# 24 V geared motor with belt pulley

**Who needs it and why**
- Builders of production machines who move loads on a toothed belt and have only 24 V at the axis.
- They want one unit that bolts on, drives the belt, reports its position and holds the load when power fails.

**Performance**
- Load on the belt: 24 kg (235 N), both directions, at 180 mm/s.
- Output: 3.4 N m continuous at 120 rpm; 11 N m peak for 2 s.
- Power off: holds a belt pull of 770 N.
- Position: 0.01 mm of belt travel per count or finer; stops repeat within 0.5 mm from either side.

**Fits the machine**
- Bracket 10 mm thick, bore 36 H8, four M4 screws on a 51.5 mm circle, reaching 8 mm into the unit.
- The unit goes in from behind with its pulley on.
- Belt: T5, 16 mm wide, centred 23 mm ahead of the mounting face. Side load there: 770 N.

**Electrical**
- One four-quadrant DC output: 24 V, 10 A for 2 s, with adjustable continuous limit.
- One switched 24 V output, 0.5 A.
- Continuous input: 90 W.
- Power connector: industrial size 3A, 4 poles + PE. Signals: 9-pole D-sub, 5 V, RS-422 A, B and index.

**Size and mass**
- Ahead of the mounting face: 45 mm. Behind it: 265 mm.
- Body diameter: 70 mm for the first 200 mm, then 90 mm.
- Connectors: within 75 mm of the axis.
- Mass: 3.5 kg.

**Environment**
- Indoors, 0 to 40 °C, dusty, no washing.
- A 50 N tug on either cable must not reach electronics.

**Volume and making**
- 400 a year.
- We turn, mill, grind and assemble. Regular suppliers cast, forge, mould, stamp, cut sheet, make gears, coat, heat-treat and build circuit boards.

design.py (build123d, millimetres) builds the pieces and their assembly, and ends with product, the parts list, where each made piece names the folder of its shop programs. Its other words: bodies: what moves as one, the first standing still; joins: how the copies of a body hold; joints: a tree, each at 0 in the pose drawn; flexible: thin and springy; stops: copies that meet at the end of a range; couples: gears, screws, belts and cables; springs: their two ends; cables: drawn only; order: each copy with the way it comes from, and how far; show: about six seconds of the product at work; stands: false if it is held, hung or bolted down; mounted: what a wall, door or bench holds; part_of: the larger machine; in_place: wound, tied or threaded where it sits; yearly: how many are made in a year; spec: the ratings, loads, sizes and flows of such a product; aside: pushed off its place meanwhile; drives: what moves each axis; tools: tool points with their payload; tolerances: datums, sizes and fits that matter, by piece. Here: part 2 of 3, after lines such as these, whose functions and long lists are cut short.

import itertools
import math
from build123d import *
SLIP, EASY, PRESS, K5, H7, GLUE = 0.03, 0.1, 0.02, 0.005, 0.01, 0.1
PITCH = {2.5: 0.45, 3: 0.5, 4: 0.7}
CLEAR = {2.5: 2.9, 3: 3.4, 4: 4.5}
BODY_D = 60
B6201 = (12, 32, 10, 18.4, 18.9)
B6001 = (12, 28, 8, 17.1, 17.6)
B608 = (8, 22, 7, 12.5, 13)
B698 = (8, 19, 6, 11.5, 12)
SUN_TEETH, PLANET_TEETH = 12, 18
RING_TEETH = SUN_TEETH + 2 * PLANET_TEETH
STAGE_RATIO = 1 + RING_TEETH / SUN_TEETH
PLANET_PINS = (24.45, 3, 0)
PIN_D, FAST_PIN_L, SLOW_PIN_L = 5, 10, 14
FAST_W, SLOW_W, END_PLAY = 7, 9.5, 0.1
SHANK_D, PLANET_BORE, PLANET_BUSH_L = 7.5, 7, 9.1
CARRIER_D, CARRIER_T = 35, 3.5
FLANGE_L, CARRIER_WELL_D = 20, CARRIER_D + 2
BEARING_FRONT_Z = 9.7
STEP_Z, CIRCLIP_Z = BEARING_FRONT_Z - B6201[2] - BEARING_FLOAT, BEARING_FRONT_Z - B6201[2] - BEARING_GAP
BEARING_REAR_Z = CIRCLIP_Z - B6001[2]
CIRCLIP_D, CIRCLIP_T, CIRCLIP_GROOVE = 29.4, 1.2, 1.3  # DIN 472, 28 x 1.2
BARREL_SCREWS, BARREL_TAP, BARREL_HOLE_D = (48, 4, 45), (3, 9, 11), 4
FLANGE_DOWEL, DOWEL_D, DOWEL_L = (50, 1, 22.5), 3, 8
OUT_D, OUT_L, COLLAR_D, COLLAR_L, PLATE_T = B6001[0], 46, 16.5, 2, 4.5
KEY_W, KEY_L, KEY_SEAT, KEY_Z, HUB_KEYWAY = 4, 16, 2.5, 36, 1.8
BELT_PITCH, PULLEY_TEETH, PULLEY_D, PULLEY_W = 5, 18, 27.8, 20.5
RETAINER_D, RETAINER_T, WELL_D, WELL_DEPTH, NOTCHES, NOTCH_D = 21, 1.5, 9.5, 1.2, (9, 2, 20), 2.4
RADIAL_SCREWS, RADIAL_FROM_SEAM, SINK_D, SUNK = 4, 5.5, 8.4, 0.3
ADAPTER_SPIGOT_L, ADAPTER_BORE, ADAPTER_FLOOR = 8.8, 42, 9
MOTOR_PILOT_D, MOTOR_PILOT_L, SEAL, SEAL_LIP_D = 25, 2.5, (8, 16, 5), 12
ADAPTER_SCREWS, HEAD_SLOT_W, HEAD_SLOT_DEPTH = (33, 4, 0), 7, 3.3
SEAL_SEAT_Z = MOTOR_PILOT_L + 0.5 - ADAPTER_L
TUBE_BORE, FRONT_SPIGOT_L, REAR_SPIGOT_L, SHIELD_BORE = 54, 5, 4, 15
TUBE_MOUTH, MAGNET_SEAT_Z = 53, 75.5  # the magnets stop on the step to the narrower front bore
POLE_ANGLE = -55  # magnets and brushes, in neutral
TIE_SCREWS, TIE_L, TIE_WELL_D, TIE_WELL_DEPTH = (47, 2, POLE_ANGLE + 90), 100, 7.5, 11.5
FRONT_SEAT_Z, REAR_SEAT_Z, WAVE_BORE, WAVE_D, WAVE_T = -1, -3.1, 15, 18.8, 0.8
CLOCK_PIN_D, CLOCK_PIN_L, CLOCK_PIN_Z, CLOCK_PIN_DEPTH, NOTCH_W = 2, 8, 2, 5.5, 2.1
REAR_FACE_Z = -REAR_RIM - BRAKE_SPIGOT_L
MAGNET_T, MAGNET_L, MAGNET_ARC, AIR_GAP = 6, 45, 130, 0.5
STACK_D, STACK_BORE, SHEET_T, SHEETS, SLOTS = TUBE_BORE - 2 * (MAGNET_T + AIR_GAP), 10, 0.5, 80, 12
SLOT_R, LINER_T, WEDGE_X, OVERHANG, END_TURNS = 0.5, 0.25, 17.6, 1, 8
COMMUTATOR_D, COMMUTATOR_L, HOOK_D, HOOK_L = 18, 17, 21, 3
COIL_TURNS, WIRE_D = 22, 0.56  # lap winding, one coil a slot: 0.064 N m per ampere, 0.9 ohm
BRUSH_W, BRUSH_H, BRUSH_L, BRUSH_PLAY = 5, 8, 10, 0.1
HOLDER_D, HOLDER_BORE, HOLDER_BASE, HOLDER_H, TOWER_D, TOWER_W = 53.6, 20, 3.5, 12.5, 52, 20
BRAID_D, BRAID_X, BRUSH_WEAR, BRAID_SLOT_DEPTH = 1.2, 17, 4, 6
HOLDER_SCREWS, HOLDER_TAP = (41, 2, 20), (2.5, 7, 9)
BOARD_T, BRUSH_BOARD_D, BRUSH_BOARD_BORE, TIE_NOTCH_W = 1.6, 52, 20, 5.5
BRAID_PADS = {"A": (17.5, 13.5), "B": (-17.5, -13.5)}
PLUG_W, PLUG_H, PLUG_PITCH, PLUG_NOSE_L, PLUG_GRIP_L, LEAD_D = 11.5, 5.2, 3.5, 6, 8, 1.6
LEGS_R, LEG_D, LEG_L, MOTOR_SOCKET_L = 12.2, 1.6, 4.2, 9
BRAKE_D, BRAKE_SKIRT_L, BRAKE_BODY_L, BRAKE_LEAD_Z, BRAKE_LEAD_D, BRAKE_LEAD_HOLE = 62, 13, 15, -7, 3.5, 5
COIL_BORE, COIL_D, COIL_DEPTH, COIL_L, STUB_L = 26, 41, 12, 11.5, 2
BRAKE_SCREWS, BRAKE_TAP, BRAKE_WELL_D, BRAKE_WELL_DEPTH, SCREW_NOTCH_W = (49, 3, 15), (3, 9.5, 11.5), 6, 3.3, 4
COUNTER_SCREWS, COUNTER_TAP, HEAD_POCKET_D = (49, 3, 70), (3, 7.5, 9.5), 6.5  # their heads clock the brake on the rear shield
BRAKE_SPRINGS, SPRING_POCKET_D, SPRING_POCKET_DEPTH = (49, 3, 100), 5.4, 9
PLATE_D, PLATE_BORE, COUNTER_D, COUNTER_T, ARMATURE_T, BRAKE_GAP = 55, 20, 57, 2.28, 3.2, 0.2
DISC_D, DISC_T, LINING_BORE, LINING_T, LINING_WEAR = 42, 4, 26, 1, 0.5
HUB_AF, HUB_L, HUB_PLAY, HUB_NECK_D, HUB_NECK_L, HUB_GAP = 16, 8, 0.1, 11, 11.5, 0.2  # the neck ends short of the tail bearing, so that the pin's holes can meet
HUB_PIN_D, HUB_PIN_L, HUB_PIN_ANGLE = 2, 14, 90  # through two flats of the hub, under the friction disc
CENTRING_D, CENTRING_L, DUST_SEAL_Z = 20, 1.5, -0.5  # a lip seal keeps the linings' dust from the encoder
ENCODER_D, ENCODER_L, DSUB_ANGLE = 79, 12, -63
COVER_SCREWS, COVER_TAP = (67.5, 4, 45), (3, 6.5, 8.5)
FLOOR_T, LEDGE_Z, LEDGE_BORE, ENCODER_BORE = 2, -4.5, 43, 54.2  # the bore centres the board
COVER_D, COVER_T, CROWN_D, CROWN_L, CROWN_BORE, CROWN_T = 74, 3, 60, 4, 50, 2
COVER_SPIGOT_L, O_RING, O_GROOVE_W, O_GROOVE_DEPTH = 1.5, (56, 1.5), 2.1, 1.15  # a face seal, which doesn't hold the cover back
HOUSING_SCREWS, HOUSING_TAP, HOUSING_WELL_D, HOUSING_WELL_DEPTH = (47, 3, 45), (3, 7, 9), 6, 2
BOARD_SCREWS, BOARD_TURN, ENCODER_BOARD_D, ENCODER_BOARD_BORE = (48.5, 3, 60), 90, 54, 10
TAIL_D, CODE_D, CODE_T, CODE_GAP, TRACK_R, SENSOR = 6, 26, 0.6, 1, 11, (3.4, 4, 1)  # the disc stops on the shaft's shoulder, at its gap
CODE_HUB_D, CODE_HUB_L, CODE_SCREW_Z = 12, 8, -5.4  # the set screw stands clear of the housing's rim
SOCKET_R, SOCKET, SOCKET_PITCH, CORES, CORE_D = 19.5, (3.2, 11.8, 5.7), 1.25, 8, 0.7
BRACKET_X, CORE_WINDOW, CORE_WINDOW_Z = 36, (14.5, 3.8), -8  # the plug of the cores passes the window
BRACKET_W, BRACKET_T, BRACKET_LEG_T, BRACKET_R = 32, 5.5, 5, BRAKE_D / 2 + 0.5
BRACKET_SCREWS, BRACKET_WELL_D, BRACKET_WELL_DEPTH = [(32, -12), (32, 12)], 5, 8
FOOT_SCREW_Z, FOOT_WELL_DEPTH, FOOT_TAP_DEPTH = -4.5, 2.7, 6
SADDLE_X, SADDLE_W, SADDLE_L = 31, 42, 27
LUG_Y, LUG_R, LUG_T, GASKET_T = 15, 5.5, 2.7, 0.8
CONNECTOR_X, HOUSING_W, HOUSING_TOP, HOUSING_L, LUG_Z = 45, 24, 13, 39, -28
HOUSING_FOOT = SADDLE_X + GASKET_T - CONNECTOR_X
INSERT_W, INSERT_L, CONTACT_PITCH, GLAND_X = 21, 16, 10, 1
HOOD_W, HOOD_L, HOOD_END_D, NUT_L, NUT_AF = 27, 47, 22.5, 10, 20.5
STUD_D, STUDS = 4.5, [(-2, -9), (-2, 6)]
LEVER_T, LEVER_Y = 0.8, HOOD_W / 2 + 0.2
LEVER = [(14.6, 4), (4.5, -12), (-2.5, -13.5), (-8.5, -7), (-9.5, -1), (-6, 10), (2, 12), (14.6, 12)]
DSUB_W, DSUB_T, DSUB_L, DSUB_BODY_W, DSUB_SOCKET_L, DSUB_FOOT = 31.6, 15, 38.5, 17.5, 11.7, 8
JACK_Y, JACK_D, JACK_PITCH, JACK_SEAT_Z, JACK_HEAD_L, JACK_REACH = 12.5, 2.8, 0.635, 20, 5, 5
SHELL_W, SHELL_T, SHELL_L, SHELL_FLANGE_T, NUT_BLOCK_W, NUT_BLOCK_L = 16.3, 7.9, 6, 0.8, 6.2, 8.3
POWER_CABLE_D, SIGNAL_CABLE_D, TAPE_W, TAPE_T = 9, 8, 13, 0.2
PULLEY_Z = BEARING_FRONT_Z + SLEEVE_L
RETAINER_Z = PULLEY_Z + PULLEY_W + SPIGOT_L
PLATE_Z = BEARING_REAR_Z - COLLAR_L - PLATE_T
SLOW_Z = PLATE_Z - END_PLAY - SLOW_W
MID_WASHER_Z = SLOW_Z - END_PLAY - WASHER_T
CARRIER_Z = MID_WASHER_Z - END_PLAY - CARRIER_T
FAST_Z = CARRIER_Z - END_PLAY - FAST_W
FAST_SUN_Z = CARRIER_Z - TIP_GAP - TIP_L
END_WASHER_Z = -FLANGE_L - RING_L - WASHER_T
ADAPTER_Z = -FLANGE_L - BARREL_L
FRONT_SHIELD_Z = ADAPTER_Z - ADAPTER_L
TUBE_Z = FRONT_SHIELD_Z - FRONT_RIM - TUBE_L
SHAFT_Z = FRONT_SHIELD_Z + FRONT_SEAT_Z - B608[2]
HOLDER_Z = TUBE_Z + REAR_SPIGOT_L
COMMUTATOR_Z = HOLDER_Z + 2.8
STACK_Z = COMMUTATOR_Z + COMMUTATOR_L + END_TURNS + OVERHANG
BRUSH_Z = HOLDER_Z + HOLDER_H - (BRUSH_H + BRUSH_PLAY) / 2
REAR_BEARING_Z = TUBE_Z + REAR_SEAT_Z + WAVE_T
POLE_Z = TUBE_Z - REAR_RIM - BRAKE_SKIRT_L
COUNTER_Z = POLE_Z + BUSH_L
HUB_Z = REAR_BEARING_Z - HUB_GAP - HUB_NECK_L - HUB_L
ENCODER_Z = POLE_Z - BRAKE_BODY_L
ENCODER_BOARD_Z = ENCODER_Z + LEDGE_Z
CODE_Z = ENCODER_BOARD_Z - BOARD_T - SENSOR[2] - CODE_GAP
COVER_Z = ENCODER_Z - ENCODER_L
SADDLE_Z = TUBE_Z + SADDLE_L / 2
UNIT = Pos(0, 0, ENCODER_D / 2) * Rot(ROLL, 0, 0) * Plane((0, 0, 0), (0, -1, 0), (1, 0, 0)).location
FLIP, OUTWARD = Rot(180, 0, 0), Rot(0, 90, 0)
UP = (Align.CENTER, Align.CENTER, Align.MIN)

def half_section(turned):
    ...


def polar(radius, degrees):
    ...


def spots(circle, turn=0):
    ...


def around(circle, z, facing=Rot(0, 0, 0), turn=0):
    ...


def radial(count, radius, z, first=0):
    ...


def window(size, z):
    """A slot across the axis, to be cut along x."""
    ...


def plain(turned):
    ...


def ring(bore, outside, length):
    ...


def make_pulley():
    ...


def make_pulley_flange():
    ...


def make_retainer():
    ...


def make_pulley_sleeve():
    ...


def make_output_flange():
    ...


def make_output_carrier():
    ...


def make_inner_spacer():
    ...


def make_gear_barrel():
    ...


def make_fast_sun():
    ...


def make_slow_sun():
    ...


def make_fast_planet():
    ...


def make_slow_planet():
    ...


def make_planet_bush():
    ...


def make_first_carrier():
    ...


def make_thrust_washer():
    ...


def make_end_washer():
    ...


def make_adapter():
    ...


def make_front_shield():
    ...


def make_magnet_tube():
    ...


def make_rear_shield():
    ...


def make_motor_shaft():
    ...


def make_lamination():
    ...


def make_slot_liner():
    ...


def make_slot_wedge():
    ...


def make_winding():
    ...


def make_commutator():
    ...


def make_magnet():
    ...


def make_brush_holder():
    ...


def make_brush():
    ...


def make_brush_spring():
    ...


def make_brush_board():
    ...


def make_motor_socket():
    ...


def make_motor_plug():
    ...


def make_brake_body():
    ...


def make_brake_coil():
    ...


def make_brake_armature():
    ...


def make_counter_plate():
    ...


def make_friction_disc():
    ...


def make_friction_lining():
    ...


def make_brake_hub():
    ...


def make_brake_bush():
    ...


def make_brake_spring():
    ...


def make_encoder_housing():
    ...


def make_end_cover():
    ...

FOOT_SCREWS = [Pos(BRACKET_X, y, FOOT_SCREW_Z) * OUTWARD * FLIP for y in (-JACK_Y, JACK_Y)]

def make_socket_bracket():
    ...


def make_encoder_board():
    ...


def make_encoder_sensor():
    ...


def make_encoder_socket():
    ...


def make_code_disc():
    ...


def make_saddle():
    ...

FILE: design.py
def flange_outline():
    """The connector's foot, on its seating face: x across the drive, y along it."""
    with BuildSketch() as foot:
        Polygon(*[(way * x, way * y) for way in (1, -1) for x, y in ((HOUSING_W / 2, -12.5), (LUG_Y + LUG_R, -3), (LUG_Y + LUG_R, 3), (HOUSING_W / 2, 12.5))], align=None)
        fillet(foot.vertices(), 3)
        Rectangle(15, 18, mode=Mode.SUBTRACT)
        with Locations((LUG_Y, 0), (-LUG_Y, 0)):
            Circle(CLEAR[3] / 2, mode=Mode.SUBTRACT)
    return foot.sketch


def make_connector_gasket():
    with BuildPart() as gasket:
        extrude(flange_outline(), amount=GASKET_T)
    return gasket.part


def make_connector_housing():
    foot = Plane((HOUSING_FOOT, 0, LUG_Z), (0, 1, 0), (1, 0, 0))
    with BuildPart() as housing:
        with Locations((HOUSING_FOOT, 0, -HOUSING_L)):
            Box(HOUSING_TOP - HOUSING_FOOT, HOUSING_W, HOUSING_L, align=(Align.MIN, Align.CENTER, Align.MIN))
        fillet(housing.faces().sort_by(Axis.X)[-1].edges().sort_by(Axis.Z)[:3], 2)
        extrude(foot * flange_outline(), amount=LUG_T)
        with Locations([Pos(STUDS[0][0], 0, STUDS[0][1]) * Rot(90, 0, 0)]):
            Cylinder(STUD_D / 2, 2 * (LEVER_Y + LEVER_T + 1.5))
        with BuildSketch():
            RectangleRounded(INSERT_W, INSERT_W, 2)
        extrude(amount=4 - HOUSING_L, mode=Mode.SUBTRACT)
        with BuildSketch(foot):
            with Locations((0, 1)):
                Rectangle(15, 16)
        extrude(amount=LUG_T + 1, mode=Mode.SUBTRACT)
        with Locations(Pos(GLAND_X, 0, -HOUSING_L) * FLIP):
            Hole(12 / 2, 4)
        with Locations(radial(1, HOUSING_TOP, -10)):
            CounterBoreHole(3 / 2, 3.5, 1.2, HOUSING_TOP - INSERT_W / 2)
    return housing.part


def make_insert_screw():
    with BuildPart() as screw:
        Cylinder(3.2, 1.2, align=UP)
        Cylinder(3 / 2, 1.3, rotation=(180, 0, 0), align=UP)
        cross_recess(1.2, 3, 0.9)
    return screw.part


CONTACTS = [(x * CONTACT_PITCH / 2, y * CONTACT_PITCH / 2) for x in (-1, 1) for y in (-1, 1)] + [(CONTACT_PITCH / 2, 0)]


def insert(pins):
    with BuildPart() as block:
        with BuildSketch():
            RectangleRounded(INSERT_W, INSERT_W, 2)
        extrude(amount=-INSERT_L)
        with Locations(CONTACTS):
            Cylinder(2.5 / 2, 8, align=UP) if pins else Hole(2.5 / 2, 9)
    return block.part


def make_pin_insert():
    return insert(True)


def make_socket_insert():
    return insert(False)


def make_connector_hood():
    with BuildPart() as hood:
        with BuildSketch():
            RectangleRounded(HOOD_W, HOOD_W, 4)
        extrude(amount=INSERT_L)
        for z, width, corner in ((INSERT_L, HOOD_W, 4), (32, HOOD_W - 2, 8), (HOOD_L, HOOD_END_D, HOOD_END_D / 2 - 0.5)):
            with BuildSketch(Plane.XY.offset(z)):
                RectangleRounded(width, width, corner)
        loft()
        with Locations([Pos(STUDS[1][0], 0, STUDS[1][1]) * Rot(90, 0, 0)]):
            Cylinder(STUD_D / 2, 2 * (LEVER_Y + LEVER_T + 1))
        with BuildSketch():
            RectangleRounded(INSERT_W, INSERT_W, 2)
        extrude(amount=INSERT_L + 6, mode=Mode.SUBTRACT)
        Hole(18.6 / 2)
    return hood.part


def make_pressure_screw():
    with BuildPart() as screw:
        with BuildSketch(Plane.XY.offset(3.5)):
            RegularPolygon(NUT_AF / 2, 8, major_radius=False)
        extrude(amount=NUT_L - 3.5)
        revolve(half_section(([(NUT_AF + 2, NUT_L, 1.2), (NUT_AF + 2, 0)], [])), Axis.Z, mode=Mode.INTERSECT)
        Cylinder(18.6 / 2, 12)
        Hole((POWER_CABLE_D + 0.2) / 2)
        with Locations((0, 0, NUT_L)):
            Hole(12 / 2, 4)
    return screw.part


def make_locking_lever():
    bridge_x, bridge_z = LEVER[0]
    with BuildPart() as lever:
        with BuildSketch(Plane.XZ) as cheek:
            Polygon(*LEVER, align=None)
            fillet(cheek.vertices().filter_by_position(Axis.X, -20, 10), 4)
        extrude(amount=LEVER_Y + LEVER_T, both=True)
        with Locations((bridge_x - LEVER_T, 0, 0)):
            Box(HOOD_W, 2 * LEVER_Y, HOOD_L, align=(Align.MAX, Align.CENTER, Align.CENTER), mode=Mode.SUBTRACT)
        with BuildSketch(Plane.XZ):
            with Locations(STUDS):
                Circle(STUD_D / 2)
            with Locations((-5.5, -11.5)):
                Rectangle(7, STUD_D - 1, rotation=35)
            with Locations((STUDS[1][0] - 5, STUDS[1][1] - 0.9)):
                Rectangle(10, STUD_D, rotation=10)  # the hook's mouth
            with Locations((0, -3.5)):
                SlotOverall(10, 1.2, rotation=-12)
            with Locations((-5, -2), (4, -5.5)):
                Circle(1.4)
        extrude(amount=HOOD_W, both=True, mode=Mode.SUBTRACT)
        with BuildSketch(Plane(origin=(bridge_x - 0.1, 0, bridge_z + 5), x_dir=(0, 1, 0), z_dir=(math.cos(math.radians(30)), 0, -math.sin(math.radians(30))))) as tab:
            Rectangle(19, 13, align=(Align.CENTER, Align.MIN))
            fillet(tab.vertices().group_by(Axis.Y)[-1], 3)
        extrude(amount=-LEVER_T)
    return lever.part


def make_brake_gland():
    with BuildPart() as gland:
        with BuildSketch():
            RegularPolygon(15 / 2, 6, major_radius=False)
        extrude(amount=3.5)
        revolve(half_section(([(12, 22), (15.9, 17), (16.8, 16), (16.8, 5.5), (12, 5.5), (12, -8)], [])), Axis.Z)
        with BuildSketch(Plane.XY.offset(7)):
            with PolarLocations(16.8 / 2, 12):
                Rectangle(0.8, 1)
        extrude(amount=12, mode=Mode.SUBTRACT)
        Hole((BRAKE_LEAD_D + 0.2) / 2)
    return gland.part


def make_brake_grommet():
    rim, length = BRAKE_LEAD_HOLE + 1.5, 4
    return plain(([(rim, 1), (rim, 0), (BRAKE_LEAD_HOLE, 0), (BRAKE_LEAD_HOLE, -length, 0.3)], [(BRAKE_LEAD_D, 1), (BRAKE_LEAD_D, -length)]))


# D-sub

def cross_recess(z, across, depth):
    with Locations((0, 0, z)):
        for turn in (0, 90):
            Box(across, across / 4, 2 * depth, rotation=(0, 0, turn), mode=Mode.SUBTRACT)


def shell_outline(play):
    with BuildSketch() as shell:
        Trapezoid(SHELL_W + 1 + play, SHELL_T + play, 80, rotation=90)
        fillet(shell.vertices(), 2.5)
    return shell.sketch


def make_dsub_hood():
    top = Plane((DSUB_T / 2, 0, 0), (0, 1, 0), (1, 0, 0))
    with BuildPart() as hood:
        with BuildSketch(Plane.XZ):
            Polygon(*[(side * (DSUB_T / 2 - drop), z) for side in (1, -1) for drop, z in ((1.5, 0), (1.5, 6), (0.3, 7.2), (0.3, 9.5), (0, 9.5), (0, DSUB_L))[::side]], align=None)
        extrude(amount=DSUB_BODY_W / 2, both=True)
        chamfer(hood.edges().filter_by(Axis.X).group_by(Axis.Z)[-1], 1.5)
        Box(10, DSUB_W, JACK_SEAT_Z, align=UP)
        for start, end, width, depth in ((1.2, 8.5, 8, 7), (10, 19, 4.4, 6)):
            with BuildSketch(Plane(origin=(5, 0, start), x_dir=(0, 1, 0), z_dir=(1, 0, 0))):
                with GridLocations(DSUB_BODY_W + width + 2.6 * (width < 8), 1, 2, 1):
                    Rectangle(width, end - start, align=(Align.CENTER, Align.MIN))
            extrude(amount=-depth, mode=Mode.SUBTRACT)
        with GridLocations(0, 2 * JACK_Y, 1, 2):
            Hole(JACK_D / 2 + 0.1)
        with BuildSketch(top):
            for z, length in ((24.3, 10), (29, 7.5), (33.7, 5)):
                with Locations((0, z)):
                    SlotOverall(length, 1.5)
        extrude(amount=0.4)
        with Locations([top * Pos(y, 29) for y in (-6.7, 6.7)]):
            Hole(3.4 / 2, 0.5)
            cross_recess(-0.5, 2.2, 0.8)
        # The seam between the two half shells
        with BuildSketch(Plane.YZ):
            Rectangle(DSUB_W, DSUB_L, align=(Align.CENTER, Align.MIN))
            Rectangle(DSUB_W - 0.6, JACK_SEAT_Z, align=(Align.CENTER, Align.MIN), mode=Mode.SUBTRACT)
            Rectangle(DSUB_BODY_W - 0.6, DSUB_L - 0.3, align=(Align.CENTER, Align.MIN), mode=Mode.SUBTRACT)
        extrude(amount=0.15, both=True, mode=Mode.SUBTRACT)
        with Locations((0, 0, DSUB_L - 1)):
            Cylinder(5.5, 5, align=UP)
        extrude(shell_outline(EASY), amount=SHELL_L, mode=Mode.SUBTRACT)
        with Locations((0, 0, SHELL_L + 4)):
            Box(DSUB_T - 6, DSUB_BODY_W - 4, DSUB_L - SHELL_L - 8, align=UP, mode=Mode.SUBTRACT)
        with Locations((0, 0, DSUB_L + 4)):
            Hole(SIGNAL_CABLE_D / 2, 9)
    return hood.part


def make_jack_screw():
    with BuildPart() as screw:
        revolve(half_section(([(4.6, JACK_SEAT_Z + JACK_HEAD_L, 0.6), (4.6, JACK_SEAT_Z), (JACK_D, JACK_SEAT_Z), (JACK_D, -JACK_REACH, 0.3)], [])), Axis.Z)
        with Locations((0, 0, JACK_SEAT_Z + JACK_HEAD_L)):
            Box(5, 0.8, 2.4, mode=Mode.SUBTRACT)
    return screw.part


def make_dsub_socket():
    with BuildPart() as socket:
        with Locations((-DSUB_FOOT, 0, 0)):
            Box(DSUB_FOOT + 5, DSUB_BODY_W + 0.5, DSUB_SOCKET_L, align=(Align.MIN, Align.CENTER, Align.MAX))
        with Locations((5, 0, -7.5)):
            Box(1, DSUB_BODY_W - 3, 4, mode=Mode.SUBTRACT)
        with Locations([(5, y, -6.5) for y in (-DSUB_BODY_W / 2 - 0.5, DSUB_BODY_W / 2 + 0.5)]):
            Box(10, 2, 7, mode=Mode.SUBTRACT)
        with BuildSketch():
            Rectangle(10, DSUB_W - 0.8)
            with GridLocations(0, 2 * JACK_Y, 1, 2):
                Circle(JACK_D / 2 + 0.1, mode=Mode.SUBTRACT)
        extrude(amount=-SHELL_FLANGE_T)
        extrude(shell_outline(0), amount=SHELL_L - EASY)
        extrude(window(CORE_WINDOW, CORE_WINDOW_Z), amount=-DSUB_FOOT, mode=Mode.SUBTRACT)
    return socket.part


def make_nut_block():
    with BuildPart() as block:
        with Locations((-DSUB_FOOT, 0, -NUT_BLOCK_L)):
            Box(DSUB_FOOT + 4.5, NUT_BLOCK_W, NUT_BLOCK_L - SHELL_FLANGE_T, align=(Align.MIN, Align.CENTER, Align.MIN))
        chamfer(block.edges().filter_by(Axis.Z).group_by(Axis.X)[-1], 0.6)
        Hole(JACK_D / 2, JACK_REACH + 1.5)
        with Locations(Pos(-DSUB_FOOT, 0, FOOT_SCREW_Z) * OUTWARD * FLIP):
            Hole(2.5 / 2, FOOT_TAP_DEPTH)
    return block.part


def tape(cable_d, curl, flag, end_radius=0):
    """A wrap round the cable, and its free end: curl is seen along the cable, flag from the side."""
    with BuildPart() as tag:
        with BuildSketch():
            with BuildLine():
                Spline(curl)
            trace(line_width=TAPE_T)
        extrude(amount=2 * TAPE_W, both=True)
        with BuildSketch(Plane.XZ) as free_end:
            Polygon(*flag, align=None)
            fillet(free_end.vertices().filter_by_position(Axis.X, 8, 24), 4)
            if end_radius:
                fillet(free_end.vertices().sort_by(Axis.X)[-2:], end_radius)
        extrude(amount=TAPE_W, both=True, mode=Mode.INTERSECT)
        Cylinder(cable_d / 2 + 2 * TAPE_T, TAPE_W)
        Cylinder(cable_d / 2 + TAPE_T, 4 * TAPE_W, mode=Mode.SUBTRACT)
    return tag.part


def make_signal_tag():
    return tape(SIGNAL_CABLE_D, [(2, 0), (22, 1), (44, 0)], [(4, -4), (42, 3), (39, 16), (10, 14), (4, 6)], 2)


def make_power_tag():
    return tape(POWER_CABLE_D, [(2, 0), (13, 1), (26, -1)], [(4, -3), (10, 0), (18, -2), (17, -17), (25, -24), (20, 3), (12, 13), (4, 9)])


# Standard parts

def make_inner_ring(bearing):
    bore, _, width, shoulder, _ = bearing
    raceway = [(shoulder, 0.75 * width), (shoulder - 1.2, 0.6 * width), (shoulder - 1.2, 0.4 * width), (shoulder, 0.25 * width)]
    return plain(([(shoulder, width), *raceway, (shoulder, 0)], [(bore, width, 0.3), (bore, 0, 0.3)]))


def make_outer_ring(bearing):
    _, outside, width, shoulder, inside = bearing
    balls = [(inside, 0.7 * width), (shoulder - 1, 0.6 * width), (shoulder - 1, 0.4 * width), (inside, 0.3 * width)]
    return plain(([(outside, width, 0.3), (outside, 0, 0.3)], [(inside, width), *balls, (inside, 0)]))


def make_circlip():
    with BuildPart() as clip:
        with BuildSketch():
            Circle(CIRCLIP_D / 2)
            with Locations((0.6, 0)):
                Circle(12.4, mode=Mode.SUBTRACT)
            with PolarLocations(12.2, 2, -18, 72):
                Circle(2.3)
                Circle(1, mode=Mode.SUBTRACT)
            Rectangle(CIRCLIP_D, 3.4, align=(Align.MIN, Align.CENTER), mode=Mode.SUBTRACT)
        extrude(amount=CIRCLIP_T)
    return clip.part


def make_wave_washer():
    return ring(WAVE_BORE, WAVE_D, WAVE_T)


def make_key():
    with BuildPart() as key:
        with BuildSketch(Plane.YZ):
            SlotOverall(KEY_L, KEY_W, rotation=90)
        extrude(amount=KEY_W)
    return key.part


def make_shaft_seal():
    bore, outside, width = SEAL
    return plain(([(outside, width, 0.5), (outside, 0)], [(outside - 2, width), (outside - 2, 1.5), (bore + 2, 1.5), (bore + 2, 3.5), (bore, 3.5), (bore, 2.5), (bore + 1, 0)]))


def make_o_ring():
    with BuildPart() as o_ring:
        Torus(sum(O_RING) / 2, O_RING[1] / 2)
    return o_ring.part


def make_dowel(d, length):
    return plain(([(d, length, d / 10), (d, 0, d / 10)], []))


def make_spring_pin(d, length):
    outside, bore = d + 2 * PRESS, d - 0.8
    with BuildPart() as pin:
        revolve(half_section(([(outside, length, 0.2), (outside, 0, 0.2)], [(bore, length), (bore, 0)])), Axis.Z)
        Box(d, 0.2, length, align=(Align.MIN, Align.CENTER, Align.MIN), mode=Mode.SUBTRACT)
    return pin.part


def hex_socket(z, across, depth):
    with BuildSketch(Plane.XY.offset(z)) as socket:
        RegularPolygon(across / 2, 6, major_radius=False)
    extrude(socket.sketch, amount=-depth, mode=Mode.SUBTRACT)


def make_cap_screw(d, length):
    head, key = {2.5: (4.5, 2), 3: (5.5, 2.5), 4: (7, 3)}[d]
    with BuildPart() as screw:
        revolve(half_section(([(head, d, d / 10), (head, 0), (d, 0), (d, -length, 0.12 * d)], [])), Axis.Z)
        hex_socket(d, key, 0.55 * d)
    return screw.part


def make_pan_screw(length):
    d, head, height = 2.5, 5, 2.1
    with BuildPart() as screw:
        revolve(half_section(([(0.58 * head, height), (head, 0.45 * height), (head, 0), (d, 0), (d, -length, 0.12 * d)], [])), Axis.Z)
        cross_recess(height, d, 0.6 * height)
    return screw.part


def make_button_screw(length):
    d, head, height = 3, 5.7, 1.65
    with BuildPart() as screw:
        revolve(half_section(([(0.42 * head, height), (0.9 * head, 0.4 * height), (head, 0.15 * height), (head, 0), (d, 0), (d, -length, 0.12 * d)], [])), Axis.Z)
        hex_socket(height, 2, 1)
    return screw.part


def make_radial_screw():
    with BuildPart() as screw:
        revolve(half_section(([(7.5, 0), (7.5, (7.5 - SINK_D) / 2), (4, (4 - SINK_D) / 2), (4, -10, 0.4)], [])), Axis.Z)
        cross_recess(0, 4.2, 1.6)
    return screw.part


def make_set_screw(length):
    with BuildPart() as screw:
        revolve(half_section(([(3, 0), (3, -length, 0.35)], [])), Axis.Z)
        hex_socket(0, 1.5, 1.5)
    return screw.part


# Places, in the drive's own frame

def at(z, turn=0):
    return UNIT * Pos(0, 0, z) * Rot(0, 0, turn)


def point(x, y, z, frame=UNIT):
    return list((frame * Pos(x, y, z)).position)


def way(x, y, z, frame=UNIT):
    return list((Rot(*frame.orientation) * Pos(Vector(x, y, z).normalized())).position)


CONNECTOR = UNIT * Pos(CONNECTOR_X, 0, SADDLE_Z - LUG_Z)
BRUSH_BOARD = at(HOLDER_Z + HOLDER_H + BOARD_T, POLE_ANGLE) * FLIP
MOTOR_SOCKET = BRUSH_BOARD * Rot(0, 0, POLE_ANGLE) * Pos(LEGS_R, 0, BOARD_T)
MOTOR_PLUG = MOTOR_SOCKET * Pos(LEG_L + MOTOR_SOCKET_L, 0, 0)
ENCODER = at(ENCODER_Z, DSUB_ANGLE)
ENCODER_BOARD = at(ENCODER_BOARD_Z, DSUB_ANGLE + BOARD_TURN) * FLIP
DSUB = ENCODER * Pos(BRACKET_X + BRACKET_T + DSUB_FOOT, 0, 0)
BRUSHES = [at(BRUSH_Z, POLE_ANGLE + turn) for turn in (0, 180)]
PLANET_TURN = Rot(0, 0, 180 / PLANET_TEETH)
POWER_COIL = [(41, -18, -55), (26, -35, -44), (8, -47, -53), (2, -53, -79), (18, -52, -105), (46, -39, -113), (66, -18, -103), (63, 2, -83),
              (43, 5, -67), (29, -25, -55), (19, -46, -57), (14, -67, -57)]
SIGNAL_COIL = [(20, -48, -149), (7, -45, -126), (-17, -34, -122), (-35, -31, -146), (-28, -40, -172), (-4, -51, -182), (24, -54, -170),
               (30, -45, -151), (17, -38, -135), (-7, -40, -129), (-45, -43, -123)]
POWER_EXIT = (CONNECTOR_X, 0, SADDLE_Z - LUG_Z + HOOD_L + NUT_L)
SIGNAL_EXIT = tuple((UNIT.inverse() * DSUB * Pos(0, 0, DSUB_L + 4)).position)


def headings(points):
    """The direction of a coiled cable at each point after the first."""
    steps = [Vector(b) - Vector(a) for a, b in zip(points, points[1:])]
    return [(a * b.length / a.length + b * a.length / b.length).normalized() for a, b in zip(steps, steps[1:])] + [steps[-1].normalized()]


def tag_place(start, coil, toward):
    along = headings([start, *coil])[0]
    return UNIT * Plane(coil[0], Vector(toward) - along * along.dot(Vector(toward)), along).location


if __name__ == "__main__":
    lamination, liner, wedge, magnet, brush = make_lamination(), make_slot_liner(), make_slot_wedge(), make_magnet(), make_brush()
    fast_planet, slow_planet = make_fast_planet(), make_slow_planet()
    assembly = Compound(children=[
        at(0) * make_output_flange(),  # Output flange-1
        at(PULLEY_Z) * make_pulley(),  # Pulley-1
        at(PULLEY_Z + PULLEY_W) * make_pulley_flange(),  # Pulley flange-1
        at(RETAINER_Z) * make_retainer(),  # Retainer-1
        at(RETAINER_Z + RETAINER_T - WELL_DEPTH) * make_cap_screw(4, 12),  # Pulley screw-1
        at(BEARING_FRONT_Z) * make_pulley_sleeve(),  # Pulley sleeve-1
        at(BEARING_REAR_Z + KEY_Z) * Pos(OUT_D / 2 - KEY_SEAT, 0, 0) * make_key(),  # Key-1
        at(CIRCLIP_Z, 135) * make_circlip(),  # Circlip-1
        at(BEARING_FRONT_Z - B6201[2]) * make_outer_ring(B6201),  # Pulley bearing outer-1
        at(BEARING_FRONT_Z - B6201[2]) * make_inner_ring(B6201),  # Pulley bearing inner-1
        at(BEARING_REAR_Z) * make_outer_ring(B6001),  # Output bearing outer-1
        at(BEARING_REAR_Z) * make_inner_ring(B6001),  # Output bearing inner-1
        at(CIRCLIP_Z) * make_inner_spacer(),  # Inner spacer-1
        at(BEARING_REAR_Z) * make_output_carrier(),  # Output carrier-1
        *[UNIT * place * make_dowel(PIN_D, SLOW_PIN_L) for place in around(PLANET_PINS, PLATE_Z + PLATE_T - SLOW_PIN_L)],  # Slow pin
        *[UNIT * place * slow_planet for place in around(PLANET_PINS, SLOW_Z, PLANET_TURN)],  # Slow planet
        *[UNIT * place * make_planet_bush() for place in around(PLANET_PINS, SLOW_Z + (SLOW_W - PLANET_BUSH_L) / 2)],  # Planet bush
        at(MID_WASHER_Z) * make_thrust_washer(),  # Thrust washer-1
        at(CARRIER_Z + CARRIER_T) * make_slow_sun(),  # Slow sun-1
        at(CARRIER_Z) * make_first_carrier(),  # First carrier-1
        *[UNIT * place * make_dowel(PIN_D, FAST_PIN_L) for place in around(PLANET_PINS, CARRIER_Z + CARRIER_T - FAST_PIN_L)],  # Fast pin
        *[UNIT * place * fast_planet for place in around(PLANET_PINS, FAST_Z, PLANET_TURN)],  # Fast planet
        at(FAST_SUN_Z) * make_fast_sun(),  # Fast sun-1
        at(-FLANGE_L) * make_gear_barrel(),  # Gear barrel-1
        *[UNIT * place * make_dowel(DOWEL_D, DOWEL_L) for place in around(FLANGE_DOWEL, -FLANGE_L - DOWEL_L / 2 + 0.7)],  # Flange dowel
        at(END_WASHER_Z) * make_end_washer(),  # End washer-1
        *[UNIT * place * make_cap_screw(3, 30) for place in around(BARREL_SCREWS, END_WASHER_Z, FLIP)],  # Barrel screw
        at(ADAPTER_Z) * make_adapter(),  # Adapter-1
        *[UNIT * place * make_radial_screw() for place in radial(RADIAL_SCREWS, BODY_D / 2 - SUNK, ADAPTER_Z + RADIAL_FROM_SEAM)],  # Radial screw
        at(ADAPTER_Z + SEAL_SEAT_Z) * make_shaft_seal(),  # Shaft seal-1
        *[UNIT * place * make_cap_screw(4, 16) for place in around(ADAPTER_SCREWS, FRONT_SHIELD_Z + ADAPTER_FLOOR)],  # Adapter screw
        at(FRONT_SHIELD_Z) * make_front_shield(),  # Front shield-1
        at(TUBE_Z) * make_magnet_tube(),  # Magnet tube-1
        *[at(TUBE_Z + MAGNET_SEAT_Z - MAGNET_L / 2, POLE_ANGLE + turn) * magnet for turn in (0, 180)],  # Magnet
        at(TUBE_Z) * make_rear_shield(),  # Rear shield-1
        at(TUBE_Z + CLOCK_PIN_Z) * Pos(TUBE_BORE / 2 - CLOCK_PIN_DEPTH, 0, 0) * OUTWARD * make_spring_pin(CLOCK_PIN_D, CLOCK_PIN_L),  # Clocking pin-1
        *[UNIT * place * make_cap_screw(4, TIE_L) for place in around(TIE_SCREWS, TUBE_Z + REAR_FACE_Z + TIE_WELL_DEPTH, FLIP)],  # Tie screw
        at(SHAFT_Z) * make_outer_ring(B608),  # Rotor bearing outer-1
        at(SHAFT_Z) * make_inner_ring(B608),  # Rotor bearing inner-1
        at(REAR_BEARING_Z) * make_outer_ring(B698),  # Tail bearing outer-1
        at(REAR_BEARING_Z) * make_inner_ring(B698),  # Tail bearing inner-1
        at(TUBE_Z + REAR_SEAT_Z) * make_wave_washer(),  # Wave washer-1
        at(SHAFT_Z) * make_motor_shaft(),  # Motor shaft-1
        *[at(STACK_Z + k * SHEET_T) * lamination for k in range(SHEETS)],  # Lamination
        *[at(STACK_Z - OVERHANG, 360 * k / SLOTS) * liner for k in range(SLOTS)],  # Slot liner
        *[at(STACK_Z - OVERHANG, 360 * k / SLOTS) * wedge for k in range(SLOTS)],  # Slot wedge
        at(STACK_Z - OVERHANG) * make_winding(),  # Winding-1
        at(COMMUTATOR_Z) * make_commutator(),  # Commutator-1
        at(HOLDER_Z, POLE_ANGLE) * make_brush_holder(),  # Brush holder-1
        *[place * brush for place in BRUSHES],  # Brush
        *[place * Pos(COMMUTATOR_D / 2 + BRUSH_L, 0, 0) * OUTWARD * make_brush_spring() for place in BRUSHES],  # Brush spring
        BRUSH_BOARD * make_brush_board(),  # Brush board-1
        MOTOR_SOCKET * make_motor_socket(),  # Motor socket-1
        MOTOR_PLUG * make_motor_plug(),  # Motor plug-1
        *[UNIT * place * make_pan_screw(20) for place in around(HOLDER_SCREWS, HOLDER_Z + HOLDER_H + BOARD_T, turn=POLE_ANGLE)],  # Holder screw
        at(HUB_Z, -HUB_PIN_ANGLE) * make_brake_hub(),  # Brake hub-1
        at(HUB_Z + HUB_L / 2) * Pos(-HUB_PIN_L / 2, 0, 0) * OUTWARD * make_spring_pin(HUB_PIN_D, HUB_PIN_L),  # Hub pin-1
        at(COUNTER_Z) * make_counter_plate(),  # Counter plate-1
        *[UNIT * place * make_cap_screw(3, 16) for place in around(COUNTER_SCREWS, COUNTER_Z + COUNTER_T)],  # Counter screw
        at(COUNTER_Z - DISC_T, -HUB_PIN_ANGLE) * make_friction_disc(),  # Friction disc-1
        *[at(COUNTER_Z - z) * make_friction_lining() for z in (LINING_T, DISC_T)],  # Friction lining
        at(POLE_Z + BRAKE_GAP) * make_brake_armature(),  # Brake armature-1
        *[UNIT * place * make_brake_bush() for place in around(COUNTER_SCREWS, POLE_Z)],  # Brake bush
        *[UNIT * place * make_brake_spring() for place in around(BRAKE_SPRINGS, POLE_Z - SPRING_POCKET_DEPTH)],  # Brake spring
        at(POLE_Z) * make_brake_body(),  # Brake body-1
        at(POLE_Z + DUST_SEAL_Z) * FLIP * make_shaft_seal(),  # Shaft seal-2
        at(POLE_Z - COIL_DEPTH) * make_brake_coil(),  # Brake coil-1
        at(POLE_Z + BRAKE_LEAD_Z) * Pos(BRAKE_D / 2, 0, 0) * OUTWARD * make_brake_grommet(),  # Brake grommet-1
        *[UNIT * place * make_cap_screw(3, 30) for place in around(BRAKE_SCREWS, ENCODER_Z + BRAKE_WELL_DEPTH, FLIP)],  # Brake screw
        ENCODER * make_encoder_housing(),  # Encoder housing-1
        *[UNIT * place * make_button_screw(8) for place in around(HOUSING_SCREWS, ENCODER_BOARD_Z + HOUSING_WELL_DEPTH, FLIP)],  # Housing screw
        ENCODER_BOARD * make_encoder_board(),  # Encoder board-1
        ENCODER_BOARD * Pos(0, TRACK_R, BOARD_T) * Rot(0, 0, 90) * make_encoder_sensor(),  # Encoder sensor-1
        ENCODER_BOARD * Pos(SOCKET_R, 0, BOARD_T) * make_encoder_socket(),  # Encoder socket-1
        *[ENCODER_BOARD * Pos(x, y, BOARD_T) * make_pan_screw(5) for x, y in spots(BOARD_SCREWS)],  # Board screw

        at(CODE_Z) * make_code_disc(),  # Code disc-1
        at(CODE_Z + CODE_SCREW_Z) * Pos((TAIL_D - H7) / 2 + 3, 0, 0) * OUTWARD * make_set_screw(3),  # Disc screw-1
        at(COVER_Z, DSUB_ANGLE) * make_end_cover(),  # End cover-1
        at(COVER_Z - O_GROOVE_DEPTH / 2) * make_o_ring(),  # Cover O-ring-1
        *[UNIT * place * make_button_screw(8) for place in around(COVER_SCREWS, COVER_Z - COVER_T, FLIP, DSUB_ANGLE)],  # Cover screw
        at(TUBE_Z) * make_saddle(),  # Saddle-1
        UNIT * Plane((SADDLE_X, 0, SADDLE_Z), (0, 1, 0), (1, 0, 0)).location * make_connector_gasket(),  # Connector gasket-1
        CONNECTOR * make_connector_housing(),  # Connector housing-1
        CONNECTOR * make_pin_insert(),  # Pin insert-1
        CONNECTOR * Pos(HOUSING_TOP - 1.2, 0, -10) * OUTWARD * make_insert_screw(),  # Insert screw-1
        CONNECTOR * FLIP * make_socket_insert(),  # Socket insert-1
        CONNECTOR * make_connector_hood(),  # Connector hood-1
        CONNECTOR * Pos(0, 0, HOOD_L) * make_pressure_screw(),  # Pressure screw-1
        CONNECTOR * make_locking_lever(),  # Locking lever-1
        CONNECTOR * Pos(GLAND_X, 0, -HOUSING_L) * FLIP * make_brake_gland(),  # Brake gland-1
        *[CONNECTOR * Pos(HOUSING_FOOT + LUG_T, y, LUG_Z) * OUTWARD * make_cap_screw(3, 12) for y in (-LUG_Y, LUG_Y)],  # Connector screw
        ENCODER * make_socket_bracket(),  # Socket bracket-1
        *[ENCODER * Pos(x, y, BRACKET_WELL_DEPTH - ENCODER_L) * FLIP * make_cap_screw(2.5, 8) for x, y in BRACKET_SCREWS],  # Bracket screw
        *[ENCODER * place * Pos(0, 0, -FOOT_WELL_DEPTH) * make_cap_screw(2.5, 8) for place in FOOT_SCREWS],  # Socket screw
        DSUB * make_dsub_hood(),  # D-sub hood-1
        DSUB * make_dsub_socket(),  # D-sub socket-1
        *[DSUB * Pos(0, y, 0) * make_jack_screw() for y in (-JACK_Y, JACK_Y)],  # Jack screw
        *[DSUB * Pos(0, y, 0) * make_nut_block() for y in (-JACK_Y, JACK_Y)],  # Nut block
        tag_place(SIGNAL_EXIT, SIGNAL_COIL, (-39, -20, -4)) * make_signal_tag(),  # Signal tag-1
        tag_place(POWER_EXIT, POWER_COIL, (4, 13, 15)) * make_power_tag(),  # Power tag-1
    ])


def copies(name, count):
    return [f"{name}-{k + 1}" for k in range(count)]


def made(name, material, finish):
    return {name: {"folder": name.lower().replace(" ", "_"), "material": material, "finish": finish}}


def hinge(name, on, moves, place=(0, 0, 0)):
    return {"name": name, "type": "hinge", "on": on, "moves": moves, "at": point(*place), "axis": FORWARD}


def put(names, side=None, travel=40):
    step = {"put": [names] if isinstance(names, str) else names}
    return {**step, "from": side, "travel": travel} if side else step


def cable(d, finish, *through):
    """Each entry is (point, direction), or (point, direction, frame)."""
    return {"d": d, "finish": finish, "through": [["frame", point(*p, *frame), way(*v, *frame)] for p, v, *frame in through]}


def coiled(start, coil):
    return [(start, (0, 0, 1)), *zip(coil, map(tuple, headings([start, *coil])))]


def cut_cores(coil):
    end = UNIT * Plane(coil[-1], z_dir=headings(coil)[-1]).location
    return [cable(2.2, "copper", ((x, y, -4), (0, 0, 1), end), ((x, y, 0.5), (0, 0, 1), end)) for x, y in spots((4.2, 5, 0))]


def motor_lead(finish, pole, lane):
    """From the motor plug through a loop in the connector's housing, which lets the insert be drawn out, to its contact."""
    loop = [((LOOP_R * s, lane + drift * math.copysign(LEAD_D, lane), LOOP_Z - LOOP_R * c), (c, 0, s), CONNECTOR)
            for (c, s), drift in zip((polar(1, 90 * k) for k in range(6)), (0, 0, 0.5, 1, 1.1, 0.8))]
    return cable(LEAD_D, finish, ((PLUG_GRIP_L, -pole * PLUG_PITCH, PLUG_H / 2), (1, 0, 0), MOTOR_PLUG), *loop,
                 ((CONTACT_PITCH / 2, pole * CONTACT_PITCH / 2, -INSERT_L), (0, 0, 1), CONNECTOR))


def encoder_core(offset):
    """From the D-sub socket through the windows of bracket and housing, and in a bow round the code disc to the plug on the board."""
    return cable(CORE_D, "grey plastic", ((0, offset, CORE_WINDOW_Z), (-1, 0, 0), DSUB), ((ENCODER_BORE / 2, offset, CORE_WINDOW_Z), (-1, 0, 0), ENCODER),
                 ((*polar(SOCKET_R + 0.85 * offset, BOARD_TURN / 2), 0.2 * offset - ENCODER_L - 2.4), (-1, 1, -0.2), ENCODER),
                 ((SOCKET_R, offset, BOARD_T + SOCKET[2]), (0, 0, -1), ENCODER_BOARD))


FORWARD, BACK, SIDE = way(0, 0, 1), way(0, 0, -1), way(1, 0, 0)
ALUMINIUM, FREE_STEEL, CASE_STEEL = "aluminium 6061-T6", "free-cutting steel 11SMnPb30", "case-hardening steel 16MnCr5"
HAN = "industrial connector size 3A, 4 poles + PE, 10 A: angled housing, inserts, hood and lever"
DSUB_PLUG, DSUB_SOCKET = "D-sub plug, 9 poles, with metal hood and locking screws", "D-sub socket, 9 poles, angled, with nut blocks"
MR30 = "keyed plug and angled board socket MR30, 3 poles, 15 A"
BUSHED_PLANETS = list(zip(copies("Slow planet", 3), copies("Planet bush", 3)))
RATIO = STAGE_RATIO ** 2
RATED_TORQUE = 3.4  # 0.17 N m x 25 x 0.9 x 0.9
PITCH_R = BELT_PITCH * PULLEY_TEETH / math.tau
PEAK_TORQUE = 11
LEAD_Z = POLE_Z + BRAKE_LEAD_Z
LINING_R = (DISC_D + LINING_BORE) / 4
LOOP_R, LOOP_Z = 5.5, -24

product = {
    "name": "24 V planetary servo gearmotor with brake, encoder and T5 pulley",
    "yearly": 400,
    "part_of": "belt axis of a production machine",
    "stands": False,
    "mounted": ["Output flange-1"],
    "pieces": {
        **made("Pulley", FREE_STEEL, "nickel"),
        **made("Pulley flange", FREE_STEEL, "zinc steel"),
        **made("Retainer", FREE_STEEL, "zinc steel"),
        **made("Pulley sleeve", FREE_STEEL, "blackened steel"),
        **made("Output flange", ALUMINIUM, "aluminium"),
        **made("Output carrier", "alloy steel 42CrMo4", "steel"),
        **made("Inner spacer", FREE_STEEL, "steel"),
        **made("Gear barrel", "steel C45", "zinc steel"),
        **made("Slow planet", CASE_STEEL, "steel"),
        **made("Planet bush", "phosphor bronze", "bronze"),
        **made("Slow sun", CASE_STEEL, "steel"),
        **made("Fast planet", "acetal (POM)", "white plastic"),
        **made("Fast sun", CASE_STEEL, "steel"),
        **made("First carrier", "steel C45", "steel"),
        **made("Thrust washer", "spring steel", "steel"),
        **made("End washer", "spring steel", "steel"),
        **made("Adapter", ALUMINIUM, "aluminium"),
        **made("Front shield", ALUMINIUM, "aluminium"),
        **made("Magnet tube", "mild steel S235", "#1d1c1a paint"),
        **made("Rear shield", ALUMINIUM, "aluminium"),
        **made("Motor shaft", "steel C45", "steel"),
        **made("Lamination", "electrical steel M400-50A", "steel"),
        **made("Brush holder", "phenolic laminate", "brown plastic"),
        **made("Brush spring", "stainless steel 304", "stainless steel"),
        **made("Brush board", "FR4", "green plastic"),
        **made("Brake body", FREE_STEEL, "#8d8880 paint"),
        **made("Brake armature", "mild steel S235", "steel"),
        **made("Counter plate", "stainless steel 304", "stainless steel"),
        **made("Friction disc", ALUMINIUM, "aluminium"),
        **made("Brake hub", FREE_STEEL, "steel"),
        **made("Brake bush", FREE_STEEL, "steel"),
        **made("Brake spring", "spring steel", "steel"),
        **made("Encoder housing", ALUMINIUM, "#1b1c1e paint"),
        **made("Encoder board", "FR4", "green plastic"),
        **made("End cover", "acetal (POM)", "#1b1c1e plastic"),
        **made("Saddle", ALUMINIUM, "#1b1c1e paint"),
        **made("Socket bracket", ALUMINIUM, "#1b1c1e paint"),
        "Magnet": {"bought": "ferrite motor magnet segment 54 x 42 x 45, 130 degrees", "material": "ferrite", "finish": "dark grey plastic", "grams": 72},
        "Winding": {"bought": f"enamelled copper wire {WIRE_D}, class F, armature winding of a 24 V 84 W motor: {SLOTS} coils of {COIL_TURNS} turns",
                    "material": "copper", "finish": "copper", "grams": 110},
        "Slot liner": {"bought": "slot liner, aramid paper 0.25", "material": "card", "finish": "#e6dcae plastic", "grams": 0.2},
        "Slot wedge": {"bought": "slot wedge, glass-epoxy profile", "material": "FR4", "finish": "#c9b46a plastic", "grams": 0.7},
        "Commutator": {"bought": "moulded commutator 18 x 10 x 17, 12 bars", "material": "copper", "finish": "copper", "grams": 16},
        "Brush": {"bought": "copper-graphite brush 5 x 8 x 10 with braid and cross hole, 24 V 10 A", "material": "copper graphite", "finish": "dark grey plastic", "grams": 1.5},
        "Motor socket": {"bought": MR30, "material": "PA6", "finish": "yellow plastic", "grams": 1.3},
        "Motor plug": {"bought": MR30, "material": "PA6", "finish": "yellow plastic", "grams": 1.2},
        "Brake coil": {"bought": "potted brake coil 24 V 6 W", "material": "copper", "finish": "copper", "grams": 45},
        "Friction lining": {"bought": "brake lining 42 x 26 x 1, moulded, asbestos-free, friction 0.35 on steel", "material": "friction lining",
                            "finish": "brown plastic", "grams": 1.6},
        "Code disc": {"bought": "reflective code wheel 26 mm, 500 lines and index, hub for a 6 mm shaft with set screw", "material": "aluminium",
                      "finish": "chrome", "grams": 2.6, "threads": [{"male": False, "d": 3, "pitch": PITCH[3], "from": [CODE_HUB_D / 2, 0, CODE_SCREW_Z],
                                                                     "to": [TAIL_D / 2, 0, CODE_SCREW_Z]}]},
        "Encoder sensor": {"bought": "reflective encoder chip, 3 channels, 5 V, gap 0.5 to 1.5, to 115 C", "finish": "black plastic", "grams": 0.1},
        "Encoder socket": {"bought": "PicoBlade socket and keyed plug, 8 poles, to 105 C", "finish": "white plastic", "grams": 0.6},
        "Pulley bearing outer": {"bought": "BEARING 6201", "finish": "blackened steel"},
        "Pulley bearing inner": {"bought": "BEARING 6201"},
        "Output bearing outer": {"bought": "BEARING 6001"},
        "Output bearing inner": {"bought": "BEARING 6001"},
        "Rotor bearing outer": {"bought": "BEARING 608"},
        "Rotor bearing inner": {"bought": "BEARING 608"},
        "Tail bearing outer": {"bought": "BEARING 698"},
        "Tail bearing inner": {"bought": "BEARING 698"},
        "Wave washer": {"bought": "wave spring washer 15 x 18.8 x 0.2, 1.6 high when free", "material": "spring steel", "finish": "steel", "flexible": True, "grams": 0.3},
        "Circlip": {"bought": "circlip DIN 472 28 x 1.2", "material": "spring steel", "finish": "blackened steel", "flexible": True, "grams": 1.8},
        "Key": {"bought": "parallel key DIN 6885 A 4 x 4 x 16", "material": "steel C45", "finish": "steel", "grams": 1.9},
        "Shaft seal": {"bought": "radial shaft seal 8 x 16 x 5", "material": "rubber FKM", "finish": "black rubber", "grams": 1.5},
        "Cover O-ring": {"bought": "ORING 56x1.5"},
        "Brake grommet": {"bought": "sleeve grommet 3.5 x 5, push-in", "material": "rubber NBR", "finish": "black rubber", "grams": 0.2},
        "Connector gasket": {"bought": "flange gasket for connector size 3A, 1 thick when free", "material": "rubber NBR", "finish": "black rubber", "grams": 0.5},
        "Connector housing": {"bought": HAN, "material": "zinc", "finish": "#d6d6c8 paint", "grams": 50,
                              "threads": [{"male": False, "d": 12, "pitch": 1.5, "from": [GLAND_X, 0, -HOUSING_L], "to": [GLAND_X, 0, 4 - HOUSING_L]}]},
        "Pin insert": {"bought": HAN, "material": "PC", "finish": "light grey plastic", "grams": 12},
        "Socket insert": {"bought": HAN, "material": "PC", "finish": "light grey plastic", "grams": 12},
        "Insert screw": {"bought": HAN, "finish": "zinc steel", "grams": 0.5},
        "Connector hood": {"bought": HAN, "material": "zinc", "finish": "#d6d6c8 paint", "grams": 42},
        "Pressure screw": {"bought": HAN, "material": "PA6", "finish": "#d2d2c0 plastic", "grams": 3},
        "Locking lever": {"bought": HAN, "material": "stainless steel 304", "finish": "stainless steel", "flexible": True, "grams": 7},
        "Brake gland": {"bought": "GLAND M12", "finish": "#8b8f92 plastic"},
        "D-sub hood": {"bought": DSUB_PLUG, "material": "zinc", "finish": "nickel", "grams": 30},
        "D-sub socket": {"bought": DSUB_SOCKET, "material": "PBT-GF30", "finish": "#b4b29c plastic", "grams": 5},
        "Jack screw": {"bought": DSUB_PLUG, "finish": "nickel", "grams": 2,
                       "threads": [{"male": True, "d": JACK_D, "pitch": JACK_PITCH, "from": [0, 0, 0], "to": [0, 0, -JACK_REACH]}]},
        "Nut block": {"bought": DSUB_SOCKET, "finish": "black plastic", "grams": 1,
                      "threads": [{"male": False, "d": JACK_D, "pitch": JACK_PITCH, "from": [0, 0, -SHELL_FLANGE_T], "to": [0, 0, -JACK_REACH - 1.5]},
                                  {"male": False, "d": 2.5, "pitch": PITCH[2.5], "from": [-DSUB_FOOT, 0, FOOT_SCREW_Z], "to": [FOOT_TAP_DEPTH - DSUB_FOOT, 0, FOOT_SCREW_Z]}]},
        "Signal tag": {"bought": "paper tape tag 13 mm", "material": "card", "finish": "#ece8dc plastic", "grams": 0.1},
        "Power tag": {"bought": "paper tape tag 13 mm, curled", "material": "card", "finish": "#ece8dc plastic", "grams": 0.1},
        "Slow pin": {"bought": "hardened dowel ISO 8734 5 m6 x 14", "material": "bearing steel 100Cr6", "finish": "steel", "grams": 2.1},
        "Fast pin": {"bought": "hardened dowel ISO 8734 5 m6 x 10", "material": "bearing steel 100Cr6", "finish": "steel", "grams": 1.5},
        "Flange dowel": {"bought": "ISO2338 3x8"},
        "Clocking pin": {"bought": "slotted spring pin ISO 8752 2 x 8", "material": "spring steel", "finish": "blackened steel", "flexible": True, "grams": 0.12},
        "Hub pin": {"bought": "slotted spring pin ISO 8752 2 x 14", "material": "spring steel", "finish": "blackened steel", "flexible": True, "grams": 0.22},
        "Pulley screw": {"bought": "ISO4762 M4x12", "finish": "zinc steel"},
        "Barrel screw": {"bought": "ISO4762 M3x30"},
        "Adapter screw": {"bought": "ISO4762 M4x16"},
        "Tie screw": {"bought": "ISO4762 M4x100"},
        "Brake screw": {"bought": "ISO4762 M3x30"},
        "Counter screw": {"bought": "ISO4762 M3x16"},
        "Bracket screw": {"bought": "ISO4762 M2.5x8"},
        "Socket screw": {"bought": "ISO4762 M2.5x8"},
        "Connector screw": {"bought": "ISO4762 M3x12", "finish": "zinc steel"},
        "Radial screw": {"bought": "countersunk screw ISO 7046 M4x10, cross recess", "material": "steel", "finish": "zinc steel", "grams": 1.1,
                         "threads": [{"male": True, "d": 4, "pitch": PITCH[4], "from": [0, 0, -2.2], "to": [0, 0, -10]}]},
        "Housing screw": {"bought": "ISO7380 M3x8"},
        "Holder screw": {"bought": "ISO7045 M2.5x20"},
        "Board screw": {"bought": "ISO7045 M2.5x5"},
        "Cover screw": {"bought": "ISO7380 M3x8", "finish": "blackened steel"},
        "Disc screw": {"bought": "ISO4026 M3x3"},
    },
    # The brushes slide in their channels as they wear, the friction disc slides on its hub, and the thrust washer floats
    "bodies": {
        "frame": ["Output flange-1"],
        "output": ["Output carrier-1", "Pulley-1", "Pulley flange-1", "Retainer-1", "Pulley screw-1", "Pulley sleeve-1", "Key-1", "Inner spacer-1",
                   "Pulley bearing inner-1", "Output bearing inner-1", *copies("Slow pin", 3)],
        "carrier": ["First carrier-1", "Slow sun-1", "Thrust washer-1", *copies("Fast pin", 3)],
        "rotor": ["Motor shaft-1", "Fast sun-1", "Winding-1", "Commutator-1", "Brake hub-1", "Hub pin-1", "Friction disc-1", "Code disc-1", "Disc screw-1",
                  "Rotor bearing inner-1", "Tail bearing inner-1", *copies("Friction lining", 2),
                  *copies("Lamination", SHEETS), *copies("Slot liner", SLOTS), *copies("Slot wedge", SLOTS)],
        "brake armature": ["Brake armature-1"],
        **{planet.lower(): [planet, bush] for planet, bush in BUSHED_PLANETS},
        **{planet.lower(): [planet] for planet in copies("Fast planet", 3)},
    },
    # Every screw is set with medium threadlocker, and saddle, bracket, D-sub socket and housing spigots are bedded in a silicone-free sealant
    "joins": [
        ["Pulley flange-1", "Pulley-1", "press"], ["Slow sun-1", "First carrier-1", "press"], ["Fast sun-1", "Motor shaft-1", "press"],
        ["Commutator-1", "Motor shaft-1", "press"], ["Shaft seal-1", "Adapter-1", "press"], ["Shaft seal-2", "Brake body-1", "press"],
        ["Flange dowel-1", "Output flange-1", "press"], ["Clocking pin-1", "Rear shield-1", "press"], ["Circlip-1", "Output flange-1", "snap"],
        ["Brake coil-1", "Brake body-1", "glue"], ["Encoder sensor-1", "Encoder board-1", "solder"], ["Encoder socket-1", "Encoder board-1", "solder"],
        ["Brake grommet-1", "Brake body-1", "press"], ["Rotor bearing outer-1", "Front shield-1", "glue"], ["Motor socket-1", "Brush board-1", "solder"],
        *[[name, "Friction disc-1", "glue"] for name in copies("Friction lining", 2)],
        *[[name, "Output carrier-1", "press"] for name in (*copies("Slow pin", 3), "Pulley bearing inner-1", "Output bearing inner-1")],
        *[[bush, planet, "press"] for planet, bush in BUSHED_PLANETS],
        *[[name, "First carrier-1", "press"] for name in copies("Fast pin", 3)],
        *[[name, "Motor shaft-1", "press"] for name in (*copies("Lamination", SHEETS), "Rotor bearing inner-1", "Tail bearing inner-1")],
        *[[name, "Magnet tube-1", "glue"] for name in copies("Magnet", 2)],
        *[[name, "Winding-1", "glue"] for name in copies("Slot liner", SLOTS) + copies("Slot wedge", SLOTS)],  # impregnating varnish
        *[[a, b, "glue"] for a, b in itertools.pairwise(copies("Lamination", SHEETS))],  # bonding varnish makes the sheets one stack
        ["Winding-1", "Commutator-1", "solder"],
        *[["Hub pin-1", name, "press"] for name in ("Brake hub-1", "Motor shaft-1")],
    ],
    "joints": [
        hinge("output", "frame", "output"),
        hinge("carrier", "frame", "carrier", (0, 0, SLOW_Z + SLOW_W / 2)),  # it has no bearing: its planets and its sun centre it
        hinge("rotor", "frame", "rotor", (0, 0, SHAFT_Z)),
        *[hinge(name, "output", name, (*xy, SLOW_Z + SLOW_W / 2)) for name, xy in zip(copies("slow planet", 3), spots(PLANET_PINS))],
        *[hinge(name, "carrier", name, (*xy, FAST_Z + FAST_W / 2)) for name, xy in zip(copies("fast planet", 3), spots(PLANET_PINS))],
        {"name": "brake release", "type": "slide", "on": "frame", "moves": "brake armature", "at": point(0, 0, POLE_Z), "axis": BACK, "range": [0, BRAKE_GAP]},
    ],
    "stops": [{"joint": "brake release", "at": BRAKE_GAP, "between": ["Brake armature-1", "Brake body-1"]}],
    "couples": [
        *[{"follows": name.lower(), "drive": "output", "ratio": -RING_TEETH / PLANET_TEETH, "between": [name, "Gear barrel-1"]} for name in copies("Slow planet", 3)],
        {"follows": "carrier", "drive": "output", "ratio": STAGE_RATIO, "between": ["Slow sun-1", "Slow planet-1"]},
        *[{"follows": name.lower(), "drive": "carrier", "ratio": -RING_TEETH / PLANET_TEETH, "between": [name, "Gear barrel-1"]} for name in copies("Fast planet", 3)],
        {"follows": "rotor", "drive": "carrier", "ratio": STAGE_RATIO, "between": ["Fast sun-1", "Fast planet-1"]},
    ],
    "springs": [{"copy": name, "from": ["frame", point(*xy, POLE_Z - SPRING_POCKET_DEPTH)], "to": ["brake armature", point(*xy, POLE_Z + BRAKE_GAP)]}
                for name, xy in zip(copies("Brake spring", 3), spots(BRAKE_SPRINGS))],
    "drives": [{"joint": "output", "by": ["Magnet-1", "Winding-1"], "rated": RATED_TORQUE, "peak": PEAK_TORQUE, "speed": 3000 * 6 / RATIO, "brake": True}],
    "tools": [{"on": "Pulley-1", "at": point(PITCH_R, 0, PULLEY_Z + PULLEY_W / 2), "payload_kg": 24}],  # the belt's rated pull, at the pitch circle
    # Rails, all from the host's controller, whose emergency stop cuts the first two:
    #   motor 24 V, four-quadrant amplifier: power cable, contacts 1 and 2, red and blue leads, motor plug, chokes, braids, brushes.
    #     The amplifier guards the winding: it allows 10 A for 2 s, then folds back to the rated 3.5 A, and closes the brake when it trips.
    #   brake 24 V, 0.25 A, brake output: power cable, contacts 3 and 4, two-core lead through the rear gland, coil
    #   encoder 5 V, 0.1 A, encoder input (RS-422 A, B, index): signal cable, D-sub, eight cores, plug, encoder board
    #   functional earth: power cable, PE contact, green lead, motor plug, brush board, holder screws, rear shield
    "cables": [
        cable(POWER_CABLE_D, "#2b2c2e rubber", ((0, 0, INSERT_L), (0, 0, 1), CONNECTOR), *coiled(POWER_EXIT, POWER_COIL)),
        cable(SIGNAL_CABLE_D, "#2b2c2e rubber", ((0, 0, SHELL_L + 4), (0, 0, 1), DSUB), *coiled(SIGNAL_EXIT, SIGNAL_COIL)),
        motor_lead("red plastic", -1, -7.2),
        motor_lead("green plastic", 0, -2.8),
        motor_lead("blue plastic", 1, 5),
        *[cable(BRAID_D, "copper", ((BRAID_X * side, 0, BOARD_T + BRUSH_H / 2), (0, side, 0), BRUSH_BOARD),
                ((BRAID_X * side, TOWER_W / 2 * side, BOARD_T + BRUSH_H / 2), (0, side, 0), BRUSH_BOARD), ((*BRAID_PADS[name], BOARD_T), (0, 0, -1), BRUSH_BOARD))
          for name, side in (("A", 1), ("B", -1))],
        cable(BRAKE_LEAD_D, "black rubber", ((COIL_D / 2 + STUB_L, 0, LEAD_Z), (1, 0, 0)), ((BRAKE_D / 2 + 4.5, 0, LEAD_Z), (1, 0, 0)),
              ((GLAND_X, 0, -HOUSING_L - 22), (0, 0, 1), CONNECTOR), ((GLAND_X, 0, 8 - HOUSING_L), (0, 0, 1), CONNECTOR), ((-CONTACT_PITCH / 2, 0, -INSERT_L), (0, 0, 1), CONNECTOR)),
        *[encoder_core((k - (CORES - 1) / 2) * SOCKET_PITCH) for k in range(CORES)],
        *cut_cores(POWER_COIL),
    ],
    # The press sets the commutator's bars to the stack's slots, the bonding mandrel the magnets to the tube's notch, and a centring mandrel the friction disc.
    # The brushes stay parked on their wires until the armature is in. Motor and brake leads are led out through the front of the connector's housing,
    # and their crimp contacts clicked into the pin insert before it goes in. The lever's cheeks spring over their studs.
    "order": [
        {"group": "stack", "steps": [put("Lamination-1"), *[put(name, FORWARD, 2) for name in copies("Lamination", SHEETS)[1:]]]},
